We rent inspection equipment to site security, fire and utility crews. We need an omnidirectional reconnaissance robot that goes under vehicles and shelving and into rooms nobody should enter first.

1. We expect to buy 100 a year. This is a premium product: uptime matters more than purchase price.
2. It must fit within 400 x 400 mm and 110 mm high. One person carries it, so 7 kg at most.
3. It drives in any direction without turning first, and turns on the spot. On a level floor it reaches 0.8 m/s in every direction.
4. It climbs a steady 25 degree ramp and crosses a 15 mm door sill.
5. It works for two hours on a charge. It is a 24 V machine and charges from our present lithium chargers (25.2 V, 5.5 x 2.1 mm barrel plug).
6. The operator can look anywhere from level ahead to straight up, in daylight and in full darkness, with or without visible light.
7. It reports carbon dioxide, methane, carbon monoxide and hydrogen sulphide, and the temperature and humidity of the outside air.
8. It works with our hand-held control boxes: 433 MHz for data, 1.2 GHz for video. If the link drops, it stands still within one second.
9. Renters tear off aerials and cables, so keep these out of reach.
10. It works in rain, spray and dust, from -10 to 40 °C. It will not be submerged.
11. It survives a flat drop of 100 mm onto concrete, and a 500 N knock on the camera.
12. Our depot changes a worn wheel within ten minutes with hand tools. One spare must fit every corner.

## Design

**Any direction, under 110 mm**

The ramp sizes the drives. At the 7 kg limit, a 25° slope pulls back with 7 × 9.81 × sin 25° = 29 N. The sill asks for more than 15 mm under everything, and the crest of a ramp for more still, so I set the belly at 30 mm. The height limit leaves room for wheels of 100 mm.

Skid steering cannot move sideways. Four steered wheels could, but each needs a second motor above or beside it, in a body only 60 mm deep. That leaves wheels with free rollers. Mecanum wheels would fit, but they come left- and right-handed, and the depot wants one spare. I choose omni wheels on the body's diagonals: all four are identical.

One row of nine rollers leaves gaps. A roller's flank covers about 20° of the rim and the pitch is 40°. Two rows, turned 20° to each other, just close the circle.

The inner rows stand 131 mm fore and aft of the middle. Where a 25° ramp ends in a sharp crest, the ground rises 131 × tan 12.5° = 29 mm between them, and the rollers' gaps and give take 1 mm. That sets the 30 mm; a belly at 20 mm would touch at any crest above about 17°.

Straight ahead, all four wheels work at 45° to the travel. Each gives 29 / (4 × 0.707) = 10.3 N, or 0.51 N·m at 50 mm. Along a diagonal only two wheels drive, and each needs 0.73 N·m. A 24 V, 20 W planetary gear motor gives 0.8 N·m rated at 190 rpm, and 2 N·m peak. The rim then runs at 0.99 m/s, which is the speed along a diagonal; straight ahead it is 1.41 m/s.

**What the motors leave free**

Motor, gearbox and encoder are 95 mm long and point inward from the corners, so their tails end 33 mm from the middle. With the belly only 20 mm below the axles, they lie 1.5 mm above the tub's floor. A flat battery above them would take the main board's place. I split the battery into two linked halves of 57 × 68 × 40 mm, one reaching into each side bay. The gas cells go behind the nose and the radios into the tail.

The tub is milled from 6061 plate. A folded sheet box would be lighter, but it needs added blocks at each corner to hold the axles true, and every seam is a leak. At 100 a year a casting would need a pattern and most of the same machining. The floor is 2.5 mm thick. Whatever is screwed to it sits on blind threads, so no fixing screw goes through. The corner walls are 13 mm: 10 mm takes the bearing housing's spigot and 3 mm carries the gearbox. Only 1.5 mm of wall is left under the spigot, and a wheel that the ground pushes up tips the spigot's inner end down toward it. The flange's screws must therefore hold the housing square. In the 100 mm drop, 790 N at 63 mm from the flange gives 50 N·m, or 0.7 kN on each of the two lower M3 screws, 35 mm below the flange's upper edge. Tightened to 1.5 kN, they keep the flange shut.

The lid is ABS, routed and painted, because a metal lid would shield the aerials. Two foil aerials lie under it, 171 mm apart. ABS moves more than aluminium: over the 274 mm between the lid's two dowels, about 0.5 mm for 30 degrees. The dowel holes are therefore 3.8 mm for 3 mm pins. Ten brass sleeves carry the screws' clamping force and leave the foam gasket at 1 mm.

**A wheel that gets dropped**

I estimate about 790 N on each wheel in the 100 mm drop. With the wheel straight on the gearbox's 8 mm shaft, even a 40 mm lever gives 32 N·m and 630 MPa, so the shaft would bend. Each wheel therefore has its own 7075 axle in two sealed 6903 bearings with centres 25 mm apart. The outer row runs 65.5 mm from the inner bearing, so the outer bearing takes 65.5 / 25 = 2.6 times the load: 2.07 kN against a static rating of 2.55 kN. The gearbox's keyed shaft has 0.1 mm of play in the axle and passes only torque.

The corner housings are turned from 6061, with the spigot and both bearing seats cut in one chucking. Each roller row is two plates of moulded glass-filled nylon, which trap the roller pins. At 800 of each plate a year a simple mould pays, and it forms the pin beds without further work. Rollers are natural rubber cured on brass sleeves.

**A camera between two lamp blocks**

The camera sits in a 6061 drum that tilts from level to straight up between two milled blocks. Each block has three facets (up, 45° and ahead) with one lamp each. The camera carries eight infrared emitters for work without visible light. The tilt axis is 62.5 mm up and the drum's chin swings at 32.1 mm, so it never comes lower than 30.4 mm.

The drum turns on two 6800 bearings. A micro servo drives it through a rubber disc and carries only torque. The drum weighs roughly 0.2 kg; with its mass centre 10 mm off the axis, it would ask 0.02 N·m of a servo rated at 0.1. An 8 mm pin in an arc groove ends the travel. A 500 N knock at the chin gives 16 N·m, or 0.8 kN on that pin at 20 mm.

The camera's lead runs through a hollow pivot, so tilting only twists it. The head's leads pass 13 mm holes in the nose wall with their plugs on, and split grommets close round them.

**Air in, water out**

The gas cells need outside air. A pump would answer faster, but it needs power and a filter. I let the air diffuse through four 13 mm vents in the floor, closed by one PTFE membrane. A slotted guard protects the film. Two screws from below free the guard, and the film then peels off. Temperature and humidity come from a probe low on the side wall, between the front wheel and the battery bay. Its lead passes over the gearbox, as there is no room under it.

**Power and stopping**

The battery holds 115 Wh. One 10 A fuse and the main switch feed everything. A full battery cannot take braking energy, so a chopper puts 10 Ω across the rail at 27.8 V: 77 W. Pull-downs keep the wheels off while the controller is blank or in reset.

There is no brake, and on a steep ramp shorted motors would only slow the robot to a creep. When the link drops, the controller therefore stops the wheels and holds them by their encoders, which takes at most 0.73 of the rated 0.8 N·m. An accelerometer on the main board tells it the slope. Above 5° it keeps the speed downhill and across to 0.2 m/s. Stopping from there in half a second adds 7 × 0.4 = 2.8 N to the 29 N, which makes 0.80 N·m a wheel along a diagonal.

**Building and servicing**

The head goes on first, while the tub is empty. Then come the motors, the housings with their axles, the floor units, the boards, the battery and the lid. The wheels go on last. One M6 screw frees a wheel with its hub. The servo comes free after one end cover and two screws; to replace it, its lead must also be unplugged under the lid.

**Against the list**

- Volume: met; only the nylon plates and the rollers need moulds. Cost: not costed. Uptime: not shown; the life of rollers, gears and seals is to be tested.
- Size: met as drawn, 365 × 365 mm over the rollers and 107 mm high at the gauge on the lid; whether explosion protection still fits under 110 mm has to be worked out.
- Mass: met as drawn, 6.1 kg by calculation; bought units make up over 2 kg of it, so I will weigh the first robot. Explosion protection is not in this sum; whether it fits in the 0.9 kg left has to be worked out.
- Any direction, and turning on the spot: met. Speed: met, 0.99 m/s in the slowest direction.
- Ramp: torque met square-on, 0.51 of the rated 0.8 N·m. Along a diagonal, 0.73 N·m leaves only 0.07 for rolling drag, which has yet to be measured. Grip is to be tested: straight ahead needs a friction coefficient of 0.66, and a diagonal climb needs 0.93, which a wet floor will not give. Question to the buyer: are square-on climbs enough in the wet? Sharp crest at the top: clearance met by calculation, 30 mm against 29 mm; the crest is to be tried.
- Sill: clearance met at 30 mm; the climb is to be tested.
- Two hours: to be tested. At my estimate of 40 W, 115 Wh lasts 2.9 h.
- 24 V and charging plug: met, with six cells in series for 25.2 V and a 5.5 × 2.1 mm socket. It bears 3 A; do the buyer's chargers give more?
- View: met, 0 to 90°. Picture in darkness: to be tested.
- Gases and climate: all six quantities are measured; response time by diffusion is to be tested.
- Radio: both bands are fitted; range from under the lid is to be tested. Which signals the control boxes use must be asked of the buyer.
- Lost link: on the level, to be tested. The controller stops the wheels after 0.5 s. Stopping from 1.41 m/s in the other half second takes 0.35 N·m a wheel. On a steep ramp: torque met, from 0.2 m/s, with 0.80 N·m against a peak of 2. Grip is to be tried on a wet 25° ramp: square-on, the stop needs a friction coefficient of 0.72. Along a diagonal it needs 1.02, and holding alone 0.93, which a wet floor will not give: there, missed, and the controller must learn to keep the robot square-on to steep slopes. The speed limit acts only once the robot is on the slope. If the link drops as it comes over the edge of a 25° ramp at 1.41 m/s, stopping in half a second takes (7 × 2.8 + 29) / (4 × 0.707) = 17 N a wheel, a friction coefficient of 1.1: missed. The operator would have to slow to 0.2 m/s before the edge, so a sensor that sees it and slows the robot must be added. And if the controller itself fails on a ramp, nothing holds the robot. This stays open: a brake that closes without power has to be worked out before release, as has the heat of stalled motors in a long hold.
- Aerials and cables: met, all inside. The climate probe does stand out 10 mm on a 4 mm stalk, and a stick could break it; it needs a guard.
- Rain, dust and cold: to be tested. Heat: not shown; the temperature in the closed tub at 40 °C has to be calculated.
- Drop: to be tested. A fall down a stair can pass 970 N on one wheel and dent its bearing.
- Camera knock: to be tested. The stop pin bears its 0.8 kN by calculation (16 MPa in shear), but the pivot bearings are still to be proved. In mid-travel the knock also turns the servo back before the stop catches, which loads its gears; if they can't bear it, the drive needs a slipping clutch.
- Wheel change: one spare fits every corner, met; ten minutes is to be timed.

Two limits remain. There is no suspension, so on a bad floor one wheel can hang free and the robot drifts. And it has no explosion protection: it can report methane, but it must not be sent into air that may ignite. Fire and utility crews can meet such air unawares, so the motors, battery and electronics need certified explosion protection, which will add mass and cost.

This need is missed. The model that follows has no such protection yet; its kind and its room have to be worked out before release.

design.py (build123d, millimetres) builds the pieces and their assembly, and ends with product, the parts list, where each made piece names the folder of its shop programs. Its other words: bodies: what moves as one, the first standing still; joins: how the copies of a body hold; joints: a tree, each at 0 in the pose drawn; rolls: how it runs on the floor; cables: drawn only; order: each copy with the way it comes from, and how far; show: about six seconds of the product at work; along: threaded on before the wire is fixed; yearly: how many are made in a year; spec: the ratings, loads, sizes and flows of such a product; drives: what moves each axis. Part 1 of 3:

FILE: design.py
"""Omnidirectional reconnaissance robot: four driven omni wheels, a tilting camera, six lamps and four gas cells."""
import math
from functools import cache

from build123d import *


# ---- Screw holes: thread pitch and clearance drill by size
PITCH = {2: 0.4, 2.5: 0.45, 3: 0.5, 4: 0.7, 6: 1, 10: 1}  # M10 is a fine thread
CLEAR = {2: 2.4, 2.5: 2.9, 3: 3.4, 4: 4.5}
SINK = {2: 4.0, 2.5: 5.0, 3: 6.8, 4: 8.6}  # countersinks of 90 deg

# ---- Body: an octagon with a bay on each side and on the tail; the nose looks toward -y
TUB_Z, TUB_H, FLOOR = 30, 60, 2.5  # ground clearance (a sharp 25 deg crest takes 29), height
SIDE, BAY, CORNER = 117, 127, 141  # outer faces from the middle
BAY_ROOT, BAY_TIP = 56.5, 50.5  # half widths of a bay
SIDE_WALL, BAY_WALL, CORNER_WALL = 8.5, 3, 13
RIM_WALL, RIM_H = 7.5, 9  # a corner wall is thinner above its bearings
CUTTER_R = 8.5  # upright hollow corners of the tub
EDGE_R = 1.5
NOTCH_Y, NOTCH_IN, NOTCH_OUT = -108.5, 30, 43  # room for the camera drum in tub and lid
NOSE_IN = -104.5  # inside of the wall behind the drum
BOSS_X, GASKET_TAB = 119.5, 1  # boss of the lid screw in a side bay, and how far the lid's gasket reaches past it
LID_OVER, LID_LIP, LID_SKIRT, LID_TOP = 1, 3.5, 10.5, 105  # the skirt slopes at 45 deg
LID_H, LID_BLEND = LID_LIP + LID_SKIRT, 3  # the skirt blends into the top
LID_SKIN, LID_LAND, RIB_AT, RIB_W, RIB_H = 3, 11.5, 62, 3, 4
LID_SEAT, LID_BORE = 3.2, 7
LID_FOAM, LID_HOLE, LID_DOWEL_HOLE = 1.5, 5, 3.8  # the dowel holes leave the plastic room to grow and shrink from -15 to 50 C
LID_SLEEVE_D, LID_FLANGE_D, LID_FLANGE_T = LID_HOLE + 0.05, 6.8, 0.8  # the screws clamp flanged sleeves, which are pressed into the lid
LID_SLEEVE_L = LID_TOP - LID_H + LID_SEAT - TUB_Z - TUB_H  # leaves the foam 1 mm thick
LID_SCREWS = [(s * x, y) for s in (1, -1) for x, y in ((45.5, -113), (112, -67.5), (122.5, 0), (112, 67.5), (67.5, 112))]
LID_DOWELS = [(104, 90), (-97, -97)]  # unlike, so that the lid goes on one way only
DOWEL_FIT = 2.98  # press fit of a 3 mm pin
FLANGE_GASKET, SQUEEZED = 1, 0.8  # rubber sheet, and what is left of its thickness
FOAM, FOAM_SET = 1, 0.7  # closed-cell gaskets of lamps, end covers and bezels, free and fitted
CAMERA_GASKET, CAMERA_GASKET_SET = 1.5, 1.05  # closed-cell foam too: it fills its gland, where solid rubber could not bulge
O_CORD, O_GLAND = 1.5, 1.15  # O-rings on flat faces: the cord, and the depth of its gland
GAUGE_Y, GAUGE_BEZEL, GAUGE_CUT, GAUGE_R = 99.5, (60, 33), (57, 28), 3
GAUGE_RIM, GAUGE_FACE = 2, 1.2  # the gauge's foil face lies sunk in a rim
FITTING_X, FITTING_Z = (27, 0, -27), 57.5  # main switch, lamp switch, charging socket
FITTING_BEZEL, FITTING_CUT, FITTING_R, CUT_R = (19, 25), (16, 22), 1.5, 2
TAIL_SCREW_X, TAIL_SCREW_Z = 35.5, 74
SEAL_WASHER = (7, 3.2, 0.5)  # black nylon, seals a tail screw's head to the wall
ANCHOR_W, ANCHOR_L, ANCHOR_THREAD, ANCHOR_EYE = 8, 10, 5.5, 7.5  # the tail screws hold the anchors of the antenna leads

# ---- Wheel drives: places along an axle count from the middle of the body
AXLE_Z = 50
WHEELS = {"rear left": (45, 44), "rear right": (135, 52), "front right": (225, 41), "front left": (315, 38)}  # bearing, turn of the wheel
MOTOR_AT = CORNER - CORNER_WALL
MOTOR_D, GEARBOX_L, MOTOR_L, ENCODER_L = 32, 36, 45, 14
MOTOR_PILOT, MOTOR_CIRCLE, SHAFT_D, SHAFT_L = 16, 26, 8, 20  # face of a 32 mm gearbox
SHAFT_KEY_W, SHAFT_KEY_L, SHAFT_KEY_AT, SHAFT_KEY_FLOOR = 3, 12, 11, 2.2  # DIN 6885 key 3 x 3 in the gearbox's shaft
REGISTER_D, REGISTER_DEPTH, FLANGE_THREAD = 37, 10, 8
SPIGOT_D, SPIGOT_L = REGISTER_D - 0.04, REGISTER_DEPTH - SQUEEZED * FLANGE_GASKET
FLANGE_W, FLANGE_T, FLANGE_EAR, FLANGE_PITCH, FLANGE_NOTCH = 39, 12, 6.5, 31, 3.5
BARREL_D, HOUSING_L = 34, 27
# H7 and h6 seats of two 6903 bearings, 25 apart and held by lip, circlip and end screw. The outer one takes up to 2.6 times the wheel's load,
# and reaches its static rating of 2.55 kN at 970 N on the wheel
BORE_D, JOURNAL_D, BEARING_W, BEARING_SPAN = 30, 17, 7, 25
LIP_D, LIP_T, SHOULDER_D = 27, 1, 20
BEARING_AT = [CORNER + HOUSING_L - LIP_T - BEARING_W - back for back in (BEARING_SPAN, 0)]
CLIP_D, CLIP_T, CLIP_GROOVE = 31.4, 1.2, 1.3  # DIN 472 for a 30 mm bore
AXLE_AT, AXLE_L = CORNER - REGISTER_DEPTH + 1, 57.5
# The bearings alone place the axle. The gearbox's keyed shaft slides in it with play all round, and so passes only torque
SOCKET_D, SOCKET_DEPTH, KEYWAY_W, KEYWAY_DEPTH, KEYWAY_ROOF = SHAFT_D + 0.1, 20, SHAFT_KEY_W + 0.05, 15, 5.4
RUN_OUT_D = 4  # a cross hole takes the chips at the keyway's end
SEAT_D, KEY_W, KEY_L, KEY_AT, KEY_FLOOR, KEY_ROOF = 15, 5, 12, 181, 4.5, 9.8  # the hub's seat, with a DIN 6885 key 5 x 5
# The end washer bridges the hub's bore. The screw's 6 N m give it 5 kN, and it stays flat to over 20 kN
END_SCREW, END_THREAD, END_WASHER = 6, 16, (20, 6.4, 4)
HUB_GAP = 4
HUB_AT = CORNER + HOUSING_L + HUB_GAP
HUB_D, HUB_RIM = 58, 3.3
HUB_STEP_D, HUB_STEP, HUB_PILOT, HUB_L, HUB_SEAT, HUB_RECESS = 53.5, 5, 25.85, 26, 18, 21

# ---- Omni wheels
WHEEL_R, ROLLERS, ROWS = 50, 9, (185, 204)
ROLLER_D, ROLLER_L = 18.5, 18.6
ROLLER_AT = WHEEL_R - ROLLER_D / 2
SLEEVE_D, SLEEVE_L, SLEEVE_BORE, PIN_D, PIN_L = 5, 19.6, 3.1, 3, 26
SLEEVE_EDGE, TIP_PLAY, PIN_PLAY = 0.2, 0.25, 0.8
PLATE_T, PLATE_FACE, TIP_R, TIP_T, TIP_CAP = 9.5, 8, 46.5, 5.7, 1.6
WINDOW_W, WINDOW_AT, WHEEL_BORE, RECESS_R, RIM_R = 20, 31, 26, 27.3, 30.5
BOLT_R, BOLTS, NUT_POCKET, NUT_SEAT, SCREW_POCKET, SCREW_SEAT = 22.5, 6, 7.2, 3, 6, 5.2
PLATE_WALL, PLATE_RIB, PLATE_R, DRAFT = 2, 1.2, 0.6, 1
SPOKE_POCKET = (36.2, 43.4, 5.6, 3.2)  # from, to, width, floor

# ---- Head: the blocks' sizes count from the head's datum line, the drum's from the tilt axis
HEAD_Y, HEAD_Z, ELEVATION = -138.5, 60, 81
AXIS_AT = (-3, 2.5)  # the tilt axis lies ahead of the datum and above it, so that the drum's chin stays higher than the belly at every tilt
TILT_Y, TILT_Z = HEAD_Y + AXIS_AT[0], HEAD_Z + AXIS_AT[1]
SIGHT_Y = 5  # the lens lies behind the axis
HEAD_W, DRUM_W, DRUM_GAP, COVER_T = 138, 30.8, 0.35, 1.9
BLOCK_X = DRUM_W / 2 + DRUM_GAP
BLOCK_L = HEAD_W / 2 - COVER_T - FOAM_SET - BLOCK_X
HEAD_BACK, HEAD_FRONT, HEAD_HALF, FACET, CHIN = -SIDE - HEAD_Y, -29.5, 30, 21, 9.5
HEAD_WALL, BACK_WALL, CHIN_WALL, BLOCK_FLOOR, POCKET_R = 2.5, 8, 7, 6.5, 6.5
LAMP_X, LAMP_HOLE, LAMP_SINK, LAMP_PITCH = 41, 6.5, 8, 30
LAMPS = [(2.5, HEAD_HALF, 0), (HEAD_FRONT + FACET / 2, HEAD_HALF - FACET / 2, 45), (HEAD_FRONT, -5.5, 90)]  # y, z, lean from upright
LAMP_BOARD, LAMP_STAND, LAMP_NUT_HOLE, LAMP_SOCKET = (36, 14, 1.6), 3, 3, 11.5
LAMP_DOME, LAMP_BASE = 5.5, LAMP_STAND - FOAM_SET
HEAD_SCREW_X, HEAD_DOWEL_X, HEAD_DOWEL_HOLE, HEAD_DOWEL_LEAD, HEAD_FIX_Z = 55, 26, 3.03, 0.6, (-14, 14)
HEAD_SEAL, HEAD_GLAND = 5, 8.2  # an O-ring round each head screw seals tub and block, which still meet metal to metal
CABLE_HOLE = 13  # passes the servo's plug, which is 10.7 across its corners
NOSE_WIRES = [(2.5, 0, 2), (-1.6, 2.4, 1), (-1.6, -2.4, 1)]  # in a cable way: outward, up and diameter
COVER_SCREWS = [(17.5, 25), (17.5, -25), (-21.2, -23.7)]
FACE_AT, FACE_T, FACE_W, FACE_PITCH = 26.2, 1.9, 31, 20.8
DRUM_TOP, DRUM_FRONT, DRUM_CHIN, DRUM_BACK = FACE_AT - FACE_T, 31.5, -6.3, 27.5
LENS_D, EMITTER_AT, EMITTER_PITCH, EMITTER_SLOT = 9, 7.2, 3.8, 3.2
LENS_BARREL, EMITTER_D, EMITTER_RING = LENS_D - 0.3, EMITTER_SLOT - 0.3, (18.2, LENS_D - 0.3, 0.5)
CAMERA_D, CAMERA_SEAT, WELL_D, WELL_FLOOR = 23, 7, 18, -8
CHIN_POCKET, CHIN_POCKET_AT, CHIN_POCKET_DEPTH = 18, (-18.5, 0), 23  # balances the drum
# The drum turns on two pivots, which are pushed in from the blocks' pockets and locked by set screws
PIVOT_D, PIVOT_OD, PIVOT_W, PIVOT_LIP = 10, 19, 5, 16.5  # seat of a 6800 bearing in each block
PIVOT_FIT = PIVOT_OD - 0.015  # press fit
PIVOT_X, PIVOT_L, PIVOT_HEAD, PIVOT_HEAD_L = BLOCK_X + PIVOT_W, 11.5, 12.5, 3
PIVOT_BORE = 7  # passes the camera's plug, which is 6.3 across its corners
THRUST_H = 0.2  # a boss on each side of the drum bears on the inner ring, so that a knock from the side ends in the block
SET_SCREW_X, SET_SCREW_ANGLE, SET_SCREW_WAY, PIVOT_FLAT, PIVOT_FLAT_L = 12, 295, 13.5, 4.5, 5.5
# A dowel, pressed through the pivot block's floor, ends the tilt 3 deg beyond each end of its range, and bears 3 kN, that is 60 N m
STOP_PIN, STOP_FIT, STOP_OUT, STOP_R, STOP_ANGLE = (8, 14), 7.97, 4.5, 20, 260
STOP_W, STOP_DEPTH, STOP_ARC = STOP_PIN[0] + 0.4, 4.7, (STOP_ANGLE - 92.5, STOP_ANGLE + 2.5)
# The servo carries no load but torque. It turns the drive pivot through a disc of 80 Shore rubber on two pins and two screws,
# which winds up by about 15 deg at 0.2 N m when the drum is knocked
DRIVE_NECK, DRIVE_FLANGE_D, DRIVE_FLANGE_T, DRIVE_PIN, DRIVE_PIN_FIT = 2, 20, 3, (2, 6), 1.98
DISC_D, DISC_BORE, DISC_T, DISC_HOLE = 22, 7, 4, 1.9
HORN_D, HORN_T, HORN_PITCH, HORN_REACH = 20, 2, 15, 13.85  # the reach is from the servo's lugs to the horn's face
SERVO_CASE, SERVO_BOSS, SERVO_SCREWS, SERVO_TAB, SERVO_END = (23, 12), 11.8, (8.4, -19.4), 2.5, 20.6  # 23 x 12 micro servo
SERVO_POSTS, SERVO_SPACER, SERVO_STUD = [(8.5, 12.5), (-13, -10.5)], 20, 6
SERVO_PLATE = [(12.5, -21, 5), (12.5, 16.5, 3), (-6, 16.5, 3), (-17, 5.5, 3), (-17, -21, 5)]
SERVO_X = BLOCK_X + BLOCK_FLOOR + SERVO_SPACER + COVER_T

# ---- Inside the tub
DECK = TUB_Z + FLOOR
BOSS_D, BOSS_H, BOSS_THREAD, STUD = 8, 8, 7, 6  # no screw passes the floor: all that stands on it is screwed from above into blind bosses
BOSS_TOP = DECK + BOSS_H
PACK, PACK_X, PAD_T, PAD_SET = (57, 68, 40), 89.5, 3, 2  # the two halves of the one battery lift out between the main board and the walls
PACK_TOP = DECK + PAD_SET + PACK[2]
STRAP_LINER, WALL_LINER, LINER_T, LINER_SET = (20, 30), (8, 30), 2, 1.5  # foam lies between a pack and all metal round it
LINER_Y, LINER_Z = 17, PACK_TOP - 16
STRAP_W, STRAP_T, STRAP_R, STRAP_FOOT, STRAP_HOLE_Y = 20, 1.52, 1.6, 52, 45
STRAP_SPAN, STRAP_H = PACK[1] + 2 * LINER_SET, PACK_TOP + LINER_SET - BOSS_TOP
PACK_POST_H, POST_SLEEVE, POST_SQUEEZE = 12, (12, 5.5), 0.3  # two posts in rubber sleeves press a pack outward, against the liner on the wall's boss
PACK_POSTS = [(s * (PACK_X - PACK[0] / 2 + POST_SQUEEZE - POST_SLEEVE[0] / 2), y) for s in (1, -1) for y in (22, -22)]
STRAP_SCREWS = [(s * PACK_X, t * STRAP_HOLE_Y) for s in (1, -1) for t in (1, -1)]
# The link between the halves lies in a braided sleeve, and two clips on the main board hold it 6 mm over the board, in spans of 60 mm at most
LINK_D, LINK_X, LINK_Y, LINK_H, LINK_CLIP_W, LINK_CLIP_THREAD = 5.5, 72, 9.5, 8.5, 8, 5
LINK_CLIPS = [(30, LINK_Y), (-30, LINK_Y)]
BOARD_W, BOARD_CUT, BOARD_T, BOARD_POST = 120, 20, 2, 42
LID_POST, LID_POST_STUD = 13, 8  # hold the main board, and catch the lid 0.5 mm down when a hand leans on it
BOARD_HOLES = [(43, 0), (0, 43), (-43, 0), (0, -43)]
GAS_Y, GAS_BOARD, GAS_POST, GAS_SOCKET = -82.5, (66, 42, 1.6), 14, (27.5, 0)  # the header stands beside the cells, clear of their cans
GAS_HOLES = [(x, y) for x in (-28, 28) for y in (-17, 17)]
CELL_D, CELL_H, CELLS = 20, 16.6, [(-11, -11), (11, -11), (-11, 11), (11, 11)]  # carbon dioxide, methane, carbon monoxide, hydrogen sulphide
CELL_PINS, CELL_PIN = 6.75, (1.5, 4.3)  # radius of the pin circle of a 20 mm cell, and a pin's size
CELL_SOCKET, SOCKET_SLIT, CELL_PIN_HOLE = (2.3, 5), (0.4, 3), 2.4  # the cells are plugged in: they wear out, and bear no soldering
# The cells stand in a tray in a pad of the floor, each over its vent. Under the vents lie the membrane, a plenum and a guard that is flush with the belly.
# The guard's slots look at metal, not at a vent, and a port from the drum's slot feeds the plenum when mud shuts them. The membrane is renewed from below
VENT_D, VENT_PAD, VENT_FOAM, VENT_SET, MEMBRANE, MEMBRANE_T = 13, 43, 1.6, 1.1, 41, 0.3
GAS_PAD_X, GAS_PAD_Y, TRAY_W, TRAY_Z = 33, -56.5, 44, BOSS_TOP + GAS_POST - CELL_H - VENT_SET
PLENUM_W, PLENUM_R, PLENUM_DEPTH, PORT_W, PORT_L, PORT_Y = 43, 10.5, 4.8, 7, 18, NOTCH_Y + 2.5
GUARD, GUARD_T, GUARD_RECESS, GUARD_PLAY = [(19, -23.5, 8), (30.5, -5, 8), (30.5, 5, 8), (19, 23.5, 8)], 1.9, 2, 0.2
GUARD_SLOT, GUARD_SLOT_AT, GUARD_SCREWS, GUARD_THREAD = (15, 2), 12.5, [(26, 0), (-26, 0)], 5
# The climate probe stands in the outside air on a thin plastic stalk, low on the side wall, where the front wheel and the bay shield it
PROBE_Y, PROBE_Z, PROBE_THREAD, PROBE_SHANK, PROBE_HOLE = -70, 40, 10, 8, 13
PROBE_HEX, PROBE_HEX_T, PROBE_GLAND, PROBE_STALK, PROBE_CAP, PROBE_L = 15, 2.5, 13.8, 4, (7, 4.5), 10
PROBE_SOCKET = 1 - GAS_BOARD[0] / 2  # its mouth, on the gas board
RADIO_AT, VIDEO_AT, MODULE, MODULE_SCREWS, MODULE_SEAT = (9, 84), (-22, 84), (28, 40, 9), [(-9, -15), (9, 15)], 6
ANTENNA_X, DATA_ANTENNA, VIDEO_ANTENNA = 85.5, (40, 90, 0.4), (12, 105, 0.4)  # one under each side of the lid
BOARD_EDGE, BOARD_DIAGONAL = BOARD_W / 2, (BOARD_W - BOARD_CUT) / math.sqrt(2)
FAMILIES = {  # of connectors: pitch, width beyond the pitches, height, length, and how far the plug stands out
    "JST VH": (3.96, 1.5, 8.5, 7, 2.5), "JST XH": (2.5, 2.4, 6, 7, 2.5), "JST PH": (2, 1.9, 4.8, 6, 2), "PicoBlade": (1.25, 1.7, 3.4, 4.2, 1.5)}
VH2, VH3, XH2, XH3, XH4, XH6, PH2, PH3, PH4, PICO2, PICO3, PICO4 = [
    (family, ways) for family, sizes in zip(FAMILIES, ((2, 3), (2, 3, 4, 6), (2, 3, 4), (2, 3, 4))) for ways in sizes]
SOCKETS = {  # on the main board: kind, the edge's bearing, place along it. Leads share a kind only if their supply pins are the same
    "battery": (VH2, 0, 20), "main switch": (VH3, 90, -22), "charger": (XH2, 90, 30), "gauge": (PH2, 180, -20),
    "lamp switch": (PH4, 90, -8), "lamps left": (PICO2, 270, 30), "lamps right": (PICO2, 270, -30),
    "video": (PH3, 90, 20), "camera": (PH3, 270, -20), "servo": (XH3, 270, 19), "radio": (XH4, 90, 6), "gas": (XH4, 270, 0),
    **{name: (XH6, bearing, 0) for name, (bearing, _) in WHEELS.items()}}
PINS_BEHIND = {"JST VH": 13.4, "JST XH": 9.2, "JST PH": 6.25, "PicoBlade": 5}  # a header's pins, behind its mouth
PIN_ROW, VH_HOLE = 9.2, 1.7  # no pin lies nearer to the board's edge
GAS_PINS, GAS_PIN_HOLE, GAS_PIN_L = [(FAMILIES["JST XH"][0] * (k - 1.5), 0.5) for k in range(4)], 0.95, 3.4  # of the gas board's upright header
GAS_POSTS = [(x, GAS_Y + y) for x, y in GAS_HOLES]
RADIO_SCREWS = [(a + x, b + y) for a, b in (RADIO_AT, VIDEO_AT) for x, y in MODULE_SCREWS]
TONGUE = min(BOARD_HOLES, key=lambda at: at[1])  # this boss is a tongue of the gas pad, since no cutter passes between them
BOSSES = [at for at in (*BOARD_HOLES, *PACK_POSTS, *STRAP_SCREWS, *RADIO_SCREWS) if at != TONGUE]

UP = (Align.CENTER, Align.CENTER, Align.MIN)
DOWN = (Align.CENTER, Align.CENTER, Align.MAX)
LEAN = math.tan(math.radians(DRAFT))


# ======== Sketches and features that several pieces share
def polar(r, angle):
    return r * math.cos(math.radians(angle)), r * math.sin(math.radians(angle))


def rounded(corners):
    """A face through corners (x, y, radius)."""
    with BuildSketch() as sketch:
        Polygon(*[c[:2] for c in corners], align=None)
        for r in sorted({c[2] for c in corners} - {0}):
            fillet([v for v in sketch.vertices() if any(c[2] == r and math.dist(c[:2], (v.X, v.Y)) < 0.01 for c in corners)], r)
    return sketch.sketch


def inset(corners, by):
    """The corners of an anticlockwise outline whose sides have moved inward; the radii stay."""
    moved = []
    for before, here, after in zip(corners[-1:] + corners, corners, corners[1:] + corners[:1]):
        a, b = (Vector(p[1] - q[1], q[0] - p[0]).normalized() for p, q in ((before, here), (here, after)))
        shift = (a + b) * by / (1 + a.dot(b))
        moved.append((here[0] + shift.X, here[1] + shift.Y, here[2]))
    return moved


def both_sides(half):
    return half + [(-x, y, r) for x, y, r in reversed(half)]


def body_outline(outer_r, hollow_r, notch=None):
    """The plan of the tub's outside; notch: the two radii of the notch over the camera."""
    end = CORNER * math.sqrt(2) - SIDE
    nose = [(NOTCH_IN, NOTCH_Y, notch[0]), (NOTCH_OUT, -SIDE, notch[1])] if notch else []
    return both_sides(nose + [
        (end, -SIDE, outer_r), (SIDE, -end, outer_r), (SIDE, -BAY_ROOT, hollow_r), (BAY, -BAY_TIP, outer_r), (BAY, BAY_TIP, outer_r),
        (SIDE, BAY_ROOT, hollow_r), (SIDE, end, outer_r), (end, SIDE, outer_r), (BAY_ROOT, SIDE, hollow_r), (BAY_TIP, BAY, outer_r)])


def room_outline(corner_wall=CORNER_WALL, boss=BOSS_X):
    """The plan of the tub's inside"""
    side, bay, r = SIDE - SIDE_WALL, BAY - BAY_WALL, CUTTER_R
    end, root, tip = (CORNER - corner_wall) * math.sqrt(2) - side, BAY_ROOT + 1, BAY_TIP - 2
    return both_sides([
        (NOTCH_IN, NOSE_IN, 4), (NOTCH_OUT, -side, r), (end, -side, r), (side, -end, r), (side, -root, 4), (bay, -tip, r),
        (bay, -14, r), (boss, -5, 4), (boss, 5, 4), (bay, 14, r), (bay, tip, r), (side, root, 4), (side, end, r), (end, side, r), (root, side, 4), (tip, bay, r)])


def floor_outline():
    """The plan of the room below the bosses' tops, where the gas pad stands out from the nose wall"""
    room, half = room_outline(), BOSS_D / 2
    (x0, y0, _), (x1, y1, _) = room[:2]
    root = y0 + (y1 - y0) * (GAS_PAD_X - x0) / (x1 - x0)
    pad = [(half, TONGUE[1] + half, half - 0.5), (half, GAS_PAD_Y, CUTTER_R), (GAS_PAD_X, GAS_PAD_Y, half), (GAS_PAD_X, root, CUTTER_R)]
    return both_sides(pad + room[1:len(room) // 2])


def gas_square(width, r):
    """A rounded square about the middle of the four cells."""
    with BuildSketch() as sketch:
        with Locations((0, GAS_Y)):
            RectangleRounded(width, width, r)
    return sketch.sketch


def guard_recess():
    return Pos(0, GAS_Y) * rounded(inset(both_sides(GUARD), -GUARD_PLAY))


def gas_port():
    """From the plenum through the wall of the drum's slot."""
    with BuildSketch() as sketch:
        with Locations((0, PORT_Y)):
            SlotOverall(PORT_L, PORT_W, rotation=90)
    return sketch.sketch


def lid_outline(height=0.0):
    """The plan of the lid, so far up its skirt."""
    return inset(body_outline(EDGE_R, 3, (16, 12)), height - LID_OVER)


def lid_room():
    return rounded(inset(body_outline(5, 3, (8, 8)), LID_LAND - LID_OVER))


def lid_pockets():
    """Between four ribs, and a cross that lies over the posts on the main board"""
    with BuildSketch() as sketch:
        add(lid_room())
        with Locations((RIB_AT, 0), (-RIB_AT, 0)):
            Rectangle(RIB_W, 2 * BAY, mode=Mode.SUBTRACT)
        with Locations((0, RIB_AT), (0, -RIB_AT)):
            Rectangle(2 * BAY, RIB_W, mode=Mode.SUBTRACT)
        for turn in (0, 90):
            Rectangle(RIB_W, 2 * RIB_AT, rotation=turn, mode=Mode.SUBTRACT)
        fillet([v for v in sketch.vertices() if any(abs(abs(abs(c) - at) - RIB_W / 2) < 0.01 for c in (v.X, v.Y) for at in (0, RIB_AT))], 4.5)
    return sketch.sketch


def head_outline():
    return [(HEAD_BACK, -HEAD_HALF, 0), (HEAD_BACK, HEAD_HALF, 0), (HEAD_FRONT + FACET, HEAD_HALF, 0), (HEAD_FRONT, HEAD_HALF - FACET, 0),
            (HEAD_FRONT, CHIN - HEAD_HALF, 0), (HEAD_FRONT + CHIN, -HEAD_HALF, 0)]


def head_pocket():
    back, front, half = HEAD_BACK - BACK_WALL, HEAD_FRONT + HEAD_WALL, HEAD_HALF - HEAD_WALL
    facet, chin = FACET - HEAD_WALL * (2 - math.sqrt(2)), CHIN + CHIN_WALL * math.sqrt(2) - 2 * HEAD_WALL
    return [(y, z, POCKET_R) for y, z in ((back, -half), (back, half), (front + facet, half), (front, half - facet), (front, chin - half), (front + chin, -half))]


def drum_outline():
    """The face with a bevel on each side, a flat front and a round back."""
    rear, front = SIGHT_Y + FACE_W / 2 + FACE_T, SIGHT_Y - FACE_W / 2 - FACE_T
    chin = (-DRUM_FRONT, DRUM_CHIN)
    tangent = 180 + math.degrees(math.atan2(-DRUM_CHIN, DRUM_FRONT) + math.acos(DRUM_BACK / math.hypot(*chin)))
    with BuildSketch() as sketch:
        with BuildLine():
            Polyline((DRUM_BACK, 0), (DRUM_BACK, DRUM_TOP + rear - DRUM_BACK), (rear, DRUM_TOP), (front, DRUM_TOP),
                     (-DRUM_FRONT, DRUM_TOP - front - DRUM_FRONT), chin, polar(DRUM_BACK, tangent))
            CenterArc((0, 0), DRUM_BACK, tangent, 360 - tangent)
        make_face()
    return sketch.sketch


def stop_groove():
    with BuildSketch() as sketch:
        SlotArc(Edge.make_circle(STOP_R, start_angle=STOP_ARC[0], end_angle=STOP_ARC[1]), STOP_W)
    return sketch.sketch


def section(*points):
    """Half the section of a round piece: points (radius, z)."""
    with BuildSketch(Plane.XZ) as sketch:
        Polygon(*points, align=None)
    return sketch.sketch


def tapped(size, depth):
    """Blind tapped holes at the current locations; the drill goes three pitches deeper."""
    Cylinder(size / 2, depth, align=DOWN, mode=Mode.SUBTRACT)
    Cylinder((size - PITCH[size]) / 2, depth + 3 * PITCH[size], align=DOWN, mode=Mode.SUBTRACT)


def bored(d, depth):
    Cylinder(d / 2, depth, align=DOWN, mode=Mode.SUBTRACT)


def reamed(d, depth):
    """Blind reamed holes at the current locations, over their pilot holes."""
    bored(d, depth)
    bored(round(d - 0.2, 1), depth + 1)


def sunk(size, depth):
    """Countersunk clearance holes at the current locations."""
    bored(CLEAR[size], depth)
    Cone(CLEAR[size] / 2, SINK[size] / 2, (SINK[size] - CLEAR[size]) / 2, align=DOWN, mode=Mode.SUBTRACT)


def lead_in(d, size=0.3):
    Cone(d / 2, d / 2 + size, size, align=DOWN, mode=Mode.SUBTRACT)


def facing(origin, normal, x_dir=None):
    return Location(Plane(origin=origin, x_dir=x_dir, z_dir=normal))


def on_axle(bearing, at=0.0, z=AXLE_Z):
    """z along a wheel's axle, outward; x up."""
    return facing((*polar(at, bearing), z), (*polar(1, bearing), 0), (0, 0, 1))


def on_facet(x, lamp):
    y, z, lean = lamp
    return Pos(x, y, z) * Rot(lean, 0, 0)


# ======== Body
def make_tub():
    with BuildPart() as tub:
        extrude(rounded(body_outline(EDGE_R, CUTTER_R)), TUB_H)
        extrude(Pos(0, 0, FLOOR + BOSS_H) * rounded(room_outline()), TUB_H, mode=Mode.SUBTRACT)
        extrude(Pos(0, 0, FLOOR) * rounded(floor_outline()), BOSS_H, mode=Mode.SUBTRACT)
        extrude(Pos(0, 0, TUB_H - RIM_H) * rounded(room_outline(RIM_WALL)), RIM_H, mode=Mode.SUBTRACT)
        with Locations((0, NOTCH_Y, 0)):  # slot for the back of the camera drum
            Box(2 * BLOCK_X, 20, TUB_H, align=(Align.CENTER, Align.MAX, Align.MIN), mode=Mode.SUBTRACT)
        with Locations(*[(x, y, TUB_H) for x, y in LID_SCREWS]):
            tapped(3, 8.5)
        with Locations(*[(x, y, TUB_H) for x, y in LID_DOWELS]):
            reamed(DOWEL_FIT, 6)
        for bearing, _ in WHEELS.values():
            with Locations(on_axle(bearing, CORNER, AXLE_Z - TUB_Z)):
                bored(REGISTER_D, REGISTER_DEPTH)
                lead_in(REGISTER_D)
                bored(MOTOR_PILOT, CORNER_WALL + 1)  # takes the gearbox's pilot
                with GridLocations(FLANGE_PITCH, FLANGE_PITCH, 2, 2):
                    tapped(3, FLANGE_THREAD)
                with Locations((0, 0, -REGISTER_DEPTH)), PolarLocations(MOTOR_CIRCLE / 2, 4):
                    sunk(3, CORNER_WALL - REGISTER_DEPTH)
        for side in (1, -1):  # fixings and cable way of a light block
            with Locations(*[facing((side * HEAD_SCREW_X, -SIDE, HEAD_Z - TUB_Z + z), (0, -1, 0)) for z in HEAD_FIX_Z]):
                bored(CLEAR[4], SIDE_WALL + 1)
                bored(HEAD_GLAND, O_GLAND)
            with Locations(*[facing((side * HEAD_DOWEL_X, -SIDE, HEAD_Z - TUB_Z + z), (0, -1, 0)) for z in HEAD_FIX_Z]):
                reamed(DOWEL_FIT, 6)
            with Locations(facing((side * HEAD_SCREW_X, -SIDE, HEAD_Z - TUB_Z), (0, -1, 0))):
                bored(CABLE_HOLE, SIDE_WALL + 1)
        with BuildSketch(Plane.XZ.offset(-BAY)):
            with Locations(*[(x, FITTING_Z - TUB_Z) for x in FITTING_X]):
                RectangleRounded(*FITTING_CUT, CUT_R)
            with Locations((0, TAIL_SCREW_Z - TUB_Z)), GridLocations(2 * TAIL_SCREW_X, 0, 2, 1):
                Circle(CLEAR[3] / 2)
        extrude(amount=BAY_WALL, mode=Mode.SUBTRACT)
        with Locations(*[(x, y, FLOOR) for x, y in BOSSES]):
            Cylinder(BOSS_D / 2, BOSS_H, align=UP)
        with Locations(*[(x, y, FLOOR + BOSS_H) for x, y in (*BOSSES, TONGUE, *GAS_POSTS)]):
            tapped(3, BOSS_THREAD)
        extrude(Pos(0, 0, TRAY_Z - TUB_Z) * gas_square(TRAY_W, CUTTER_R), BOSS_H, mode=Mode.SUBTRACT)  # gas intake
        extrude(guard_recess(), GUARD_RECESS, mode=Mode.SUBTRACT)
        extrude(gas_square(PLENUM_W, PLENUM_R) + gas_port(), PLENUM_DEPTH, mode=Mode.SUBTRACT)
        with Locations(*[(x, GAS_Y + y, TRAY_Z - TUB_Z) for x, y in CELLS]):
            bored(VENT_D, TRAY_Z - TUB_Z)
        with Locations(*[facing((x, GAS_Y + y, GUARD_RECESS), (0, 0, -1)) for x, y in GUARD_SCREWS]):
            tapped(2.5, GUARD_THREAD)
        with Locations(facing((-SIDE, PROBE_Y, PROBE_Z - TUB_Z), (-1, 0, 0))):  # M10 x 1 for the climate probe
            bored(PROBE_THREAD, PROBE_HOLE)
    return tub.part


def make_lid():
    with BuildPart() as lid:
        extrude(rounded(lid_outline()), LID_LIP)
        loft([Pos(0, 0, LID_LIP) * rounded(lid_outline()), Pos(0, 0, LID_H) * rounded(lid_outline(LID_SKIRT))], ruled=True)
        fillet(lid.edges().group_by(Axis.Z)[-1], LID_BLEND)
        extrude(lid_room(), LID_H - LID_SKIN - RIB_H, mode=Mode.SUBTRACT)
        extrude(lid_pockets(), LID_H - LID_SKIN, mode=Mode.SUBTRACT)
        with Locations(*[(x, y, LID_H) for x, y in LID_SCREWS]):
            bored(LID_BORE, LID_H - LID_SEAT)
            bored(LID_HOLE, LID_H)
        with Locations(*[facing((x, y, 0), (0, 0, -1)) for x, y in LID_DOWELS]):
            bored(LID_DOWEL_HOLE, 4.5)
        with BuildSketch(Plane.XY.offset(LID_H)):
            with Locations((0, GAUGE_Y)):
                RectangleRounded(*GAUGE_CUT, CUT_R)
        extrude(amount=-LID_SKIN, mode=Mode.SUBTRACT)
    return lid.part


def make_lid_gasket():
    with BuildPart() as gasket:
        extrude(rounded(body_outline(EDGE_R, CUTTER_R, (16, 12))), LID_FOAM)
        extrude(rounded(room_outline(RIM_WALL, BOSS_X - GASKET_TAB)), LID_FOAM, mode=Mode.SUBTRACT)
        with Locations(*LID_SCREWS):
            Hole(LID_HOLE / 2)
        with Locations(*LID_DOWELS):
            Hole(CLEAR[3] / 2)
    return gasket.part


def lid_sleeve_profile():
    shank, flange = LID_SLEEVE_D / 2, LID_FLANGE_D / 2
    return [(shank - 0.2, -LID_SLEEVE_L), (shank, 0.4 - LID_SLEEVE_L), (shank, 0), (flange, 0), (flange, LID_FLANGE_T)]


def make_lid_sleeve():
    with BuildPart() as sleeve:
        revolve(section((CLEAR[3] / 2, -LID_SLEEVE_L), *lid_sleeve_profile(), (CLEAR[3] / 2, LID_FLANGE_T)), Axis.Z)
    return sleeve.part


def bezel_gasket(bezel, r, cut):
    """Lies between a snap-in fitting's bezel and its panel."""
    with BuildPart() as gasket:
        with BuildSketch():
            RectangleRounded(*bezel, r)
            RectangleRounded(cut[0] - 0.2, cut[1] - 0.2, CUT_R, mode=Mode.SUBTRACT)
        extrude(amount=FOAM)
    return gasket.part


def make_gauge_gasket():
    return bezel_gasket(GAUGE_BEZEL, GAUGE_R, GAUGE_CUT)


def make_fitting_gasket():
    return bezel_gasket(FITTING_BEZEL[::-1], FITTING_R, FITTING_CUT[::-1])


# ======== Wheel drive
def flange_notches():
    """Room for the heads of the four flange screws."""
    reach = FLANGE_W / 2
    with BuildSketch() as sketch:
        with GridLocations(FLANGE_PITCH - 2 * FLANGE_NOTCH + reach, FLANGE_PITCH - 2 * FLANGE_NOTCH + reach, 2, 2):
            RectangleRounded(reach, reach, FLANGE_NOTCH)
    return sketch.sketch


def make_corner_housing():
    seat = BEARING_AT[0] - CORNER
    with BuildPart() as housing:
        Box(FLANGE_W, FLANGE_W, FLANGE_T, align=UP)
        Cylinder(BARREL_D / 2, HOUSING_L, align=UP)
        Cylinder(SPIGOT_D / 2, SPIGOT_L, align=DOWN)
        chamfer(housing.edges().filter_by(GeomType.CIRCLE).group_by(Axis.Z)[0] + housing.edges().group_by(Axis.Z)[-1], 0.4)
        extrude(Pos(0, 0, FLANGE_EAR) * flange_notches(), FLANGE_T - FLANGE_EAR, mode=Mode.SUBTRACT)
        with GridLocations(FLANGE_PITCH, FLANGE_PITCH, 2, 2):
            Hole(CLEAR[3] / 2)
        with Locations(facing((0, 0, -SPIGOT_L), (0, 0, -1))):
            bored(BORE_D, SPIGOT_L + HOUSING_L - LIP_T)
            lead_in(BORE_D, 0.5)
        Hole(LIP_D / 2)
        with Locations((0, 0, seat)):
            bored(CLIP_D, CLIP_GROOVE)
    return housing.part


def make_flange_gasket():
    with BuildPart() as gasket:
        Cylinder(REGISTER_D / 2 - 0.4, FLANGE_GASKET, align=UP)
        Hole(BORE_D / 2 + 0.5)
    return gasket.part


def axle_profile():
    """Collar, journal of both bearings, and the hub's seat."""
    shoulder, step = BEARING_AT[0] - AXLE_AT, HUB_AT - 0.8 - AXLE_AT
    return [(SHOULDER_D / 2 - 0.4, 0), (SHOULDER_D / 2, 0.4), (SHOULDER_D / 2, shoulder), (JOURNAL_D / 2, shoulder), (JOURNAL_D / 2, step - 1),
            (SEAT_D / 2, step), (SEAT_D / 2, AXLE_L - 0.6), (SEAT_D / 2 - 0.6, AXLE_L)]


def make_axle():
    with BuildPart() as axle:
        revolve(section((0, 0), *axle_profile(), (0, AXLE_L)), Axis.Z)
        with Locations(facing((0, 0, 0), (0, 0, -1))):
            bored(SOCKET_D, SOCKET_DEPTH)
            lead_in(SOCKET_D, 0.6)
        Box(KEYWAY_ROOF, KEYWAY_W, KEYWAY_DEPTH, align=(Align.MIN, Align.CENTER, Align.MIN), mode=Mode.SUBTRACT)
        with Locations(facing((JOURNAL_D / 2, 0, KEYWAY_DEPTH), (1, 0, 0))):
            bored(RUN_OUT_D, JOURNAL_D / 2)
        with Locations((0, 0, AXLE_L)):
            tapped(END_SCREW, END_THREAD)
        with BuildSketch(Plane.YZ.offset(KEY_FLOOR)):
            with Locations((0, KEY_AT - AXLE_AT)):
                SlotOverall(KEY_L, KEY_W, rotation=90)
        extrude(amount=KEY_W, mode=Mode.SUBTRACT)
    return axle.part


def ring(outer, bore, length, edge=0.0):
    with BuildPart() as piece:
        Cylinder(outer / 2, length, align=UP)
        Hole(bore / 2)
        if edge:
            chamfer(piece.edges().filter_by(GeomType.CIRCLE), edge)
    return piece.part


INNER_SPACER, OUTER_SPACER = (SHOULDER_D, JOURNAL_D + 0.1, BEARING_SPAN - BEARING_W), (BORE_D - 0.1, LIP_D, BEARING_SPAN - BEARING_W)
HUB_SPACER = (*INNER_SPACER[:2], LIP_T + HUB_GAP)


def make_inner_spacer():
    return ring(*INNER_SPACER, 0.3)


def make_hub_spacer():
    return ring(*HUB_SPACER, 0.3)


def make_outer_spacer():
    return ring(*OUTER_SPACER, 0.3)


def make_end_washer():
    return ring(*END_WASHER, 0.3)


def hub_profile():
    return [(HUB_D / 2 - 0.4, 0), (HUB_D / 2, 0.4), (HUB_D / 2, HUB_RIM), (HUB_STEP_D / 2, HUB_RIM), (HUB_STEP_D / 2, HUB_STEP),
            (HUB_PILOT / 2, HUB_STEP), (HUB_PILOT / 2, HUB_L - 0.8), (HUB_PILOT / 2 - 0.8, HUB_L)]


HUB_BORE = SEAT_D + 0.03


def make_wheel_hub():
    with BuildPart() as hub:
        revolve(section((0, 0), *hub_profile(), (0, HUB_L)), Axis.Z)
        Hole(HUB_BORE / 2)
        with Locations((0, 0, HUB_L)):
            bored(HUB_RECESS, HUB_L - HUB_SEAT)
        with Locations(facing((0, 0, 0), (0, 0, -1), (1, 0, 0))):
            lead_in(HUB_BORE)
            with PolarLocations(BOLT_R, BOLTS // 2):
                sunk(4, HUB_STEP)
        Box(KEY_ROOF, KEY_W, HUB_SEAT, align=(Align.MIN, Align.CENTER, Align.MIN), mode=Mode.SUBTRACT)
    return hub.part


# ======== Omni wheel: z = 0 is the middle of a row, a spoke lies on +x
def wheel_blank(*outline):
    """A plate without the hollows of its underside: a disc of that section, less the rollers' windows and the spokes' pockets."""
    near, far, width, floor = SPOKE_POCKET
    with BuildPart() as blank:
        revolve(section(*outline), Axis.Z)
        with BuildSketch():
            with PolarLocations(WINDOW_AT, ROLLERS, 180 / ROLLERS):
                RectangleRounded(ROLLER_D, WINDOW_W, PLATE_R, align=(Align.MIN, Align.CENTER))
        extrude(amount=PLATE_T, both=True, taper=-DRAFT, mode=Mode.SUBTRACT)
        with BuildSketch(Plane.XY.offset(floor)):
            with PolarLocations(0, ROLLERS):
                add(rounded([(near, -0.6, 0.5), (far, -width / 2, PLATE_R), (far, width / 2, PLATE_R), (near, 0.6, 0.5)]))
        extrude(amount=PLATE_T - floor, taper=-DRAFT, mode=Mode.SUBTRACT)
    return blank.part


def wheel_hollow(top, bolt_boss, screw_boss):
    """What the core forms: a ring pocket round twelve bosses, and the half beds of the roller pins"""
    depth, inner, outer = top - PLATE_WALL, WHEEL_BORE / 2 + PLATE_WALL, WINDOW_AT - PLATE_WALL
    lean = depth * LEAN
    with BuildPart() as hollow:
        revolve(Plane.XZ * rounded([(inner, 0, 0), (outer, 0, 0), (outer - lean, depth, PLATE_R), (inner + lean, depth, PLATE_R)]), Axis.Z)
        for d, start in ((bolt_boss, 0), (screw_boss, 180 / BOLTS)):
            with PolarLocations(BOLT_R, BOLTS, start):
                Cone(d / 2, d / 2 + lean, depth, align=UP, mode=Mode.SUBTRACT)
            with BuildSketch():
                with PolarLocations(BOLT_R, BOLTS, start):
                    Rectangle(WINDOW_AT - BOLT_R, PLATE_RIB, align=(Align.MIN, Align.CENTER))
            extrude(amount=depth, taper=-DRAFT, mode=Mode.SUBTRACT)
        with PolarLocations(ROLLER_AT, ROLLERS, 180 / ROLLERS):
            Cylinder(PIN_D / 2, PIN_L + PIN_PLAY, rotation=(90, 0, 0))
    return hollow.part


@cache
def face_plate_form():
    """The face plate's outside with its holes, and its hollow."""
    bore, cap, lean = WHEEL_BORE / 2, TIP_R - TIP_CAP, TIP_T * LEAN
    with BuildPart() as plate:  # the tips of its spokes reach over those of the core plate
        add(wheel_blank((bore, 0), (cap, 0), (cap + lean, -TIP_T), (TIP_R - lean, -TIP_T), (TIP_R, 0), (TIP_R - lean, TIP_T), (RIM_R, PLATE_T),
                        (RECESS_R + 0.3, PLATE_T), (RECESS_R, PLATE_FACE), (bore + PLATE_FACE * LEAN, PLATE_FACE)))
        with BuildSketch(Plane.XY.offset(NUT_SEAT)):
            with PolarLocations(BOLT_R, BOLTS):
                RegularPolygon(NUT_POCKET / 2, 6, major_radius=False, rotation=30)
        extrude(amount=PLATE_FACE - NUT_SEAT, taper=-DRAFT, mode=Mode.SUBTRACT)
        with PolarLocations(BOLT_R, BOLTS):
            Hole(CLEAR[4] / 2)
        with Locations((0, 0, SCREW_SEAT)), PolarLocations(BOLT_R, BOLTS, 180 / BOLTS):
            Cone(SCREW_POCKET / 2, SCREW_POCKET / 2 + 0.05, PLATE_FACE - SCREW_SEAT, align=UP, mode=Mode.SUBTRACT)
            Hole(3.2 / 2)
    return plate.part, wheel_hollow(PLATE_FACE, 10.4, 8)


@cache
def core_plate_form():
    bore, tip = WHEEL_BORE / 2, TIP_R - TIP_CAP - TIP_PLAY
    with BuildPart() as plate:
        add(wheel_blank((bore, 0), (tip, 0), (tip - TIP_T * LEAN, TIP_T), (RIM_R, PLATE_T), (bore + PLATE_T * LEAN, PLATE_T)))
        with PolarLocations(BOLT_R, BOLTS):
            Cone(CLEAR[4] / 2, CLEAR[4] / 2 + PLATE_T * LEAN, PLATE_T, align=UP, mode=Mode.SUBTRACT)
        with PolarLocations(BOLT_R, BOLTS, 180 / BOLTS):
            Cone(2.26 / 2, 2.46 / 2, PLATE_T, align=UP, mode=Mode.SUBTRACT)  # pilots of 2.9 mm thread-forming screws
    return plate.part, wheel_hollow(PLATE_T, 8.3, 6.4)


def make_wheel_face_plate():
    outside, hollow = face_plate_form()
    with BuildPart() as plate:
        add(outside)
        add(hollow, mode=Mode.SUBTRACT)
    return plate.part


def make_wheel_core_plate():
    outside, hollow = core_plate_form()
    with BuildPart() as plate:
        add(outside)
        add(hollow, mode=Mode.SUBTRACT)
    return plate.part


def make_roller_tyre():
    """A barrel whose flank is an arc of the wheel's rim."""
    half = ROLLER_L / 2
    end = math.sqrt(WHEEL_R**2 - half**2) - ROLLER_AT
    with BuildPart() as tyre:
        with BuildSketch(Plane.XZ) as flank:
            with BuildLine():
                Polyline((end, half), (SLEEVE_D / 2, half), (SLEEVE_D / 2, -half), (end, -half))
                ThreePointArc((end, -half), (ROLLER_D / 2, 0), (end, half))
            make_face()
            fillet(flank.vertices().group_by(Axis.X)[-1], 0.6)
        revolve(axis=Axis.Z)
    return tyre.part


def make_roller_sleeve():
    with BuildPart() as sleeve:
        Cylinder(SLEEVE_D / 2, SLEEVE_L)
        chamfer(sleeve.edges().filter_by(GeomType.CIRCLE), SLEEVE_EDGE)
        Hole(SLEEVE_BORE / 2)
    return sleeve.part


# ======== Head: a block's origin is where the head's datum line meets its inner face
def light_block(side):
    """What the two blocks share; side is 1 for the one on +x."""
    with BuildPart() as block:
        extrude(Plane.YZ * rounded(head_outline()), BLOCK_L, dir=(side, 0, 0))
        extrude(Plane.YZ.offset(side * BLOCK_FLOOR) * rounded(head_pocket()), BLOCK_L, dir=(side, 0, 0), mode=Mode.SUBTRACT)
        with Locations(*[on_facet(side * (LAMP_X - BLOCK_X), lamp) for lamp in LAMPS]):
            bored(LAMP_HOLE, HEAD_WALL + 0.5)
            lead_in(LAMP_HOLE, (LAMP_SINK - LAMP_HOLE) / 2)
            with GridLocations(LAMP_PITCH, 0, 2, 1):
                sunk(2, HEAD_WALL + 0.5)
        with Locations(*[facing((side * BLOCK_L, y, z), (side, 0, 0)) for y, z in COVER_SCREWS]):
            tapped(2, 5.5)
        with Locations(*[facing((side * (HEAD_SCREW_X - BLOCK_X), HEAD_BACK, z), (0, 1, 0)) for z in HEAD_FIX_Z]):
            bored(4, BACK_WALL + 0.5)
        with Locations(*[facing((side * (HEAD_DOWEL_X - BLOCK_X), HEAD_BACK, z), (0, 1, 0)) for z in HEAD_FIX_Z]):
            reamed(HEAD_DOWEL_HOLE, 5.5)
            lead_in(HEAD_DOWEL_HOLE, HEAD_DOWEL_LEAD)
        with Locations(facing((side * (HEAD_SCREW_X - BLOCK_X), HEAD_BACK, 0), (0, 1, 0))):
            bored(CABLE_HOLE, BACK_WALL + 0.5)
        with Locations(facing((0, *AXIS_AT), (-side, 0, 0))):
            bored(PIVOT_FIT, PIVOT_W)
            lead_in(PIVOT_FIT)
            bored(PIVOT_LIP, BLOCK_FLOOR)
    return block.part


def make_servo_block():
    with BuildPart() as block:
        add(light_block(1))
        with Locations(*[facing((0, y, z), (-1, 0, 0)) for y, z in SERVO_POSTS]):
            bored(3, BLOCK_FLOOR)
    return block.part


STOP_AT = tuple(axis + off for axis, off in zip(AXIS_AT, polar(STOP_R, STOP_ANGLE)))


def make_pivot_block():
    with BuildPart() as block:
        add(light_block(-1))
        with Locations(facing((0, *STOP_AT), (1, 0, 0))):
            bored(STOP_FIT, BLOCK_FLOOR)
            lead_in(STOP_FIT)
    return block.part

def end_cover(side):
    with BuildPart() as cover:
        extrude(rounded([(side * y, z, r) for y, z, r in head_outline()[::side]]), COVER_T, dir=(0, 0, 1))
        with Locations(*[(side * y, z, COVER_T) for y, z in COVER_SCREWS]):
            sunk(2, COVER_T)
    return cover.part


def make_servo_cover():
    return end_cover(1)


def make_pivot_cover():
    return end_cover(-1)


def make_cover_gasket():
    with BuildPart() as gasket:
        extrude(rounded(head_outline()), FOAM, dir=(0, 0, 1))
        extrude(rounded(head_pocket()), FOAM, dir=(0, 0, 1), mode=Mode.SUBTRACT)
        with Locations(*COVER_SCREWS):
            Hole(2.2 / 2)
    return gasket.part


def make_lamp_gasket():  # grips the dome, and is squeezed between the lamp's base and the wall
    return ring(9, LAMP_DOME - 0.1, FOAM)


def set_screw_place(side, r):
    """So far from the tilt axis, on the line of a pivot's set screw; z points outward."""
    return facing((side * SET_SCREW_X, *polar(r, SET_SCREW_ANGLE)), (0, *polar(1, SET_SCREW_ANGLE)))


def make_camera_drum():
    """x is the tilt axis; the camera looks along z."""
    with BuildPart() as drum:
        extrude(Plane.YZ * drum_outline(), DRUM_W / 2, both=True)
        Cylinder(PIVOT_HEAD / 2, DRUM_W + 2 * THRUST_H, rotation=(0, 90, 0))
        with Locations((0, SIGHT_Y, DRUM_TOP)):
            bored(CAMERA_D, DRUM_TOP - CAMERA_SEAT)
            bored(WELL_D, DRUM_TOP - WELL_FLOOR)
            with GridLocations(FACE_PITCH, FACE_PITCH, 2, 2):
                tapped(2, 5.5)
        Cylinder(PIVOT_D / 2, 2 * DRUM_W, rotation=(0, 90, 0), mode=Mode.SUBTRACT)
        with Locations(*[facing((side * (DRUM_W / 2 + THRUST_H), 0, 0), (side, 0, 0)) for side in (1, -1)]):
            lead_in(PIVOT_D)
        with Locations(*[set_screw_place(side, DRUM_BACK) for side in (1, -1)]):
            bored(4, DRUM_BACK)
            bored(CLEAR[4], SET_SCREW_WAY)
        with Locations(facing((DRUM_W / 2, *CHIN_POCKET_AT), (1, 0, 0))):
            bored(CHIN_POCKET, CHIN_POCKET_DEPTH)
        extrude(Plane.YZ.offset(-DRUM_W / 2) * stop_groove(), STOP_DEPTH, dir=(1, 0, 0), mode=Mode.SUBTRACT)
    return drum.part


def make_face_plate():
    with BuildPart() as plate:
        with BuildSketch():
            RectangleRounded(DRUM_W, FACE_W, 0.5)
            Circle(LENS_D / 2, mode=Mode.SUBTRACT)
            with PolarLocations(EMITTER_AT, 4):
                SlotCenterToCenter(EMITTER_PITCH, EMITTER_SLOT, rotation=90, mode=Mode.SUBTRACT)
        extrude(amount=FACE_T)
        with Locations((0, 0, FACE_T)), GridLocations(FACE_PITCH, FACE_PITCH, 2, 2):
            sunk(2, FACE_T)
    return plate.part


def make_camera_gasket():
    """Covers the camera's whole front, and grips the lens barrel and each emitter"""
    with BuildPart() as gasket:
        Cylinder(CAMERA_D / 2 - 0.2, CAMERA_GASKET, align=UP)
        Hole(LENS_BARREL / 2 - 0.1)
        with PolarLocations(EMITTER_AT, 4), GridLocations(0, EMITTER_PITCH, 1, 2):
            Hole(EMITTER_D / 2 - 0.1)
    return gasket.part


def pivot_profile(*head):
    """z = 0 is the shoulder that lies on the bearing's inner ring."""
    journal = (PIVOT_D - 0.01) / 2
    return [(journal - 0.4, -PIVOT_L), (journal, 0.4 - PIVOT_L), (journal, 0), (PIVOT_HEAD / 2, 0), *head]


HOLLOW_PIVOT = pivot_profile((PIVOT_HEAD / 2, PIVOT_HEAD_L))
DRIVE_L = DRIVE_NECK + DRIVE_FLANGE_T
DRIVE_PIVOT = pivot_profile((PIVOT_HEAD / 2, DRIVE_NECK), (DRIVE_FLANGE_D / 2, DRIVE_NECK), (DRIVE_FLANGE_D / 2, DRIVE_L))


def make_hollow_pivot():
    with BuildPart() as pivot:
        revolve(section((PIVOT_BORE / 2, -PIVOT_L), *HOLLOW_PIVOT, (PIVOT_BORE / 2, PIVOT_HEAD_L)), Axis.Z)
    return pivot.part


def make_drive_pivot():
    with BuildPart() as pivot:
        revolve(section((0, -PIVOT_L), *DRIVE_PIVOT, (0, DRIVE_L)), Axis.Z)
        with Locations((PIVOT_FLAT, 0, -PIVOT_L)):
            Box(PIVOT_D, PIVOT_D, PIVOT_FLAT_L, align=(Align.MIN, Align.CENTER, Align.MIN), mode=Mode.SUBTRACT)
        with Locations((0, 0, DRIVE_L)), GridLocations(HORN_PITCH, 0, 2, 1):
            bored(DRIVE_PIN_FIT, DRIVE_FLANGE_T)
    return pivot.part


def make_coupling_disc():
    with BuildPart() as disc:
        Cylinder(DISC_D / 2, DISC_T, align=UP)
        Hole(DISC_BORE / 2)
        with PolarLocations(HORN_PITCH / 2, 4):
            Hole(DISC_HOLE / 2)
    return disc.part


def make_servo_plate():
    with BuildPart() as plate:
        with BuildSketch():
            add(rounded(SERVO_PLATE))
            with Locations(AXIS_AT), Locations((0, sum(SERVO_SCREWS) / 2)):
                RectangleRounded(SERVO_CASE[1] + 0.4, SERVO_CASE[0] + 0.4, 0.8, mode=Mode.SUBTRACT)
        extrude(amount=COVER_T)
        with Locations(*SERVO_POSTS):
            Hole(3.2 / 2)
        with Locations(AXIS_AT), Locations(*[(0, z) for z in SERVO_SCREWS]):
            Hole(2 / 2)
    return plate.part


# ======== Inside the tub
def make_battery_strap():
    half, t, r = STRAP_SPAN / 2, STRAP_T, STRAP_R
    under = [(STRAP_FOOT, 0, 0), (half, 0, r + t), (half, STRAP_H, r)]
    over = [(half + t, STRAP_H + t, r + t), (half + t, t, r), (STRAP_FOOT, t, 0)]
    with BuildPart() as strap:
        extrude(Plane.YZ * rounded(both_sides(under) + both_sides(over[::-1])[::-1]), STRAP_W / 2, both=True)
        with GridLocations(0, 2 * STRAP_HOLE_Y, 1, 2):
            Hole(CLEAR[3] / 2)
    return strap.part


def make_battery_pad():
    with BuildPart() as pad:
        with BuildSketch():
            RectangleRounded(PACK[0] - 5, PACK[1] - 6, 4)
        extrude(amount=PAD_T)
    return pad.part


def make_strap_liner():  # self-adhesive
    return slab(*STRAP_LINER, LINER_T, 2)


def make_wall_liner():  # self-adhesive
    return slab(*WALL_LINER, LINER_T, 2)


def make_vent_guard():
    """Its slots lie over the metal between the four vents; z = GUARD_T is its outside"""
    with BuildPart() as guard:
        with BuildSketch():
            add(rounded(both_sides(GUARD)))
            with PolarLocations(GUARD_SLOT_AT, 4):
                SlotOverall(*GUARD_SLOT, mode=Mode.SUBTRACT)
        extrude(amount=GUARD_T)
        with Locations(*[(x, y, GUARD_T) for x, y in GUARD_SCREWS]):
            sunk(2.5, GUARD_T)
    return guard.part


def make_vent_gasket():
    with BuildPart() as gasket:
        with BuildSketch():
            RectangleRounded(VENT_PAD, VENT_PAD, 8)
            with Locations(*CELLS):
                Circle(VENT_D / 2, mode=Mode.SUBTRACT)
        extrude(amount=VENT_FOAM)
    return gasket.part


def main_board_outline():
    a, b = BOARD_EDGE, BOARD_EDGE - BOARD_CUT
    return both_sides([(b, -a, 0), (a, -b, 0), (a, b, 0), (b, a, 0)])


def make_main_board():
    with BuildPart() as board:
        extrude(rounded(main_board_outline()), BOARD_T)
        with Locations(*BOARD_HOLES, *LINK_CLIPS):
            Hole(3.2 / 2)
        for (family, ways), bearing, at in (SOCKETS["battery"], SOCKETS["main switch"]):
            with Locations(Rot(0, 0, bearing) * Pos(BOARD_EDGE - PINS_BEHIND[family], at)), GridLocations(0, FAMILIES[family][0], 1, ways):
                Hole(VH_HOLE / 2)
    return board.part


def cell_pins(x):
    """The pins of a gas cell about its middle; each cell is turned so that its second pin lies toward the board's end."""
    return [polar(CELL_PINS, angle + 180 * (x > 0)) for angle in (90, 180, 270)]


def make_gas_board():
    with BuildPart() as board:
        Box(*GAS_BOARD, align=UP)
        with Locations(*GAS_HOLES):
            Hole(3.2 / 2)
        with Locations(*[(x + u, y + v) for x, y in CELLS for u, v in cell_pins(x)]):
            Hole(CELL_PIN_HOLE / 2)
        with Locations(Pos(*GAS_SOCKET) * Rot(0, 0, 90)), Locations(*GAS_PINS):
            Hole(GAS_PIN_HOLE / 2)
    return board.part


def make_lamp_board():
    with BuildPart() as board:
        Box(*LAMP_BOARD, align=UP)
        with GridLocations(LAMP_PITCH, 0, 2, 1):
            Hole(LAMP_NUT_HOLE / 2)
    return board.part


# ======== Bought parts
def shank(d, length, start=0.0):
    return [(0, -length), (0.38 * d, -length), (d / 2, 0.12 * d - length), (d / 2, -start)]


def hex_socket(across, top, depth):
    with BuildSketch(Plane.XY.offset(top - depth)) as sketch:
        RegularPolygon(across / 2, 6, major_radius=False)
    return sketch.sketch


def cross_recess(size, top):
    with Locations((0, 0, top)):
        Box(size, size / 4, size / 2, align=DOWN, mode=Mode.SUBTRACT)
        Box(size / 4, size, size / 2, align=DOWN, mode=Mode.SUBTRACT)


def make_cap_screw(d, length):
    head, key = {2: (3.8, 1.5), 2.5: (4.5, 2), 3: (5.5, 2.5), 4: (7, 3), 6: (10, 5)}[d]
    with BuildPart() as screw:
        revolve(section(*shank(d, length), (head / 2, 0), (head / 2, 0.9 * d), (head / 2 - 0.09 * d, d), (0, d)), Axis.Z)
        extrude(hex_socket(key, d, 0.55 * d), d, mode=Mode.SUBTRACT)
    return screw.part
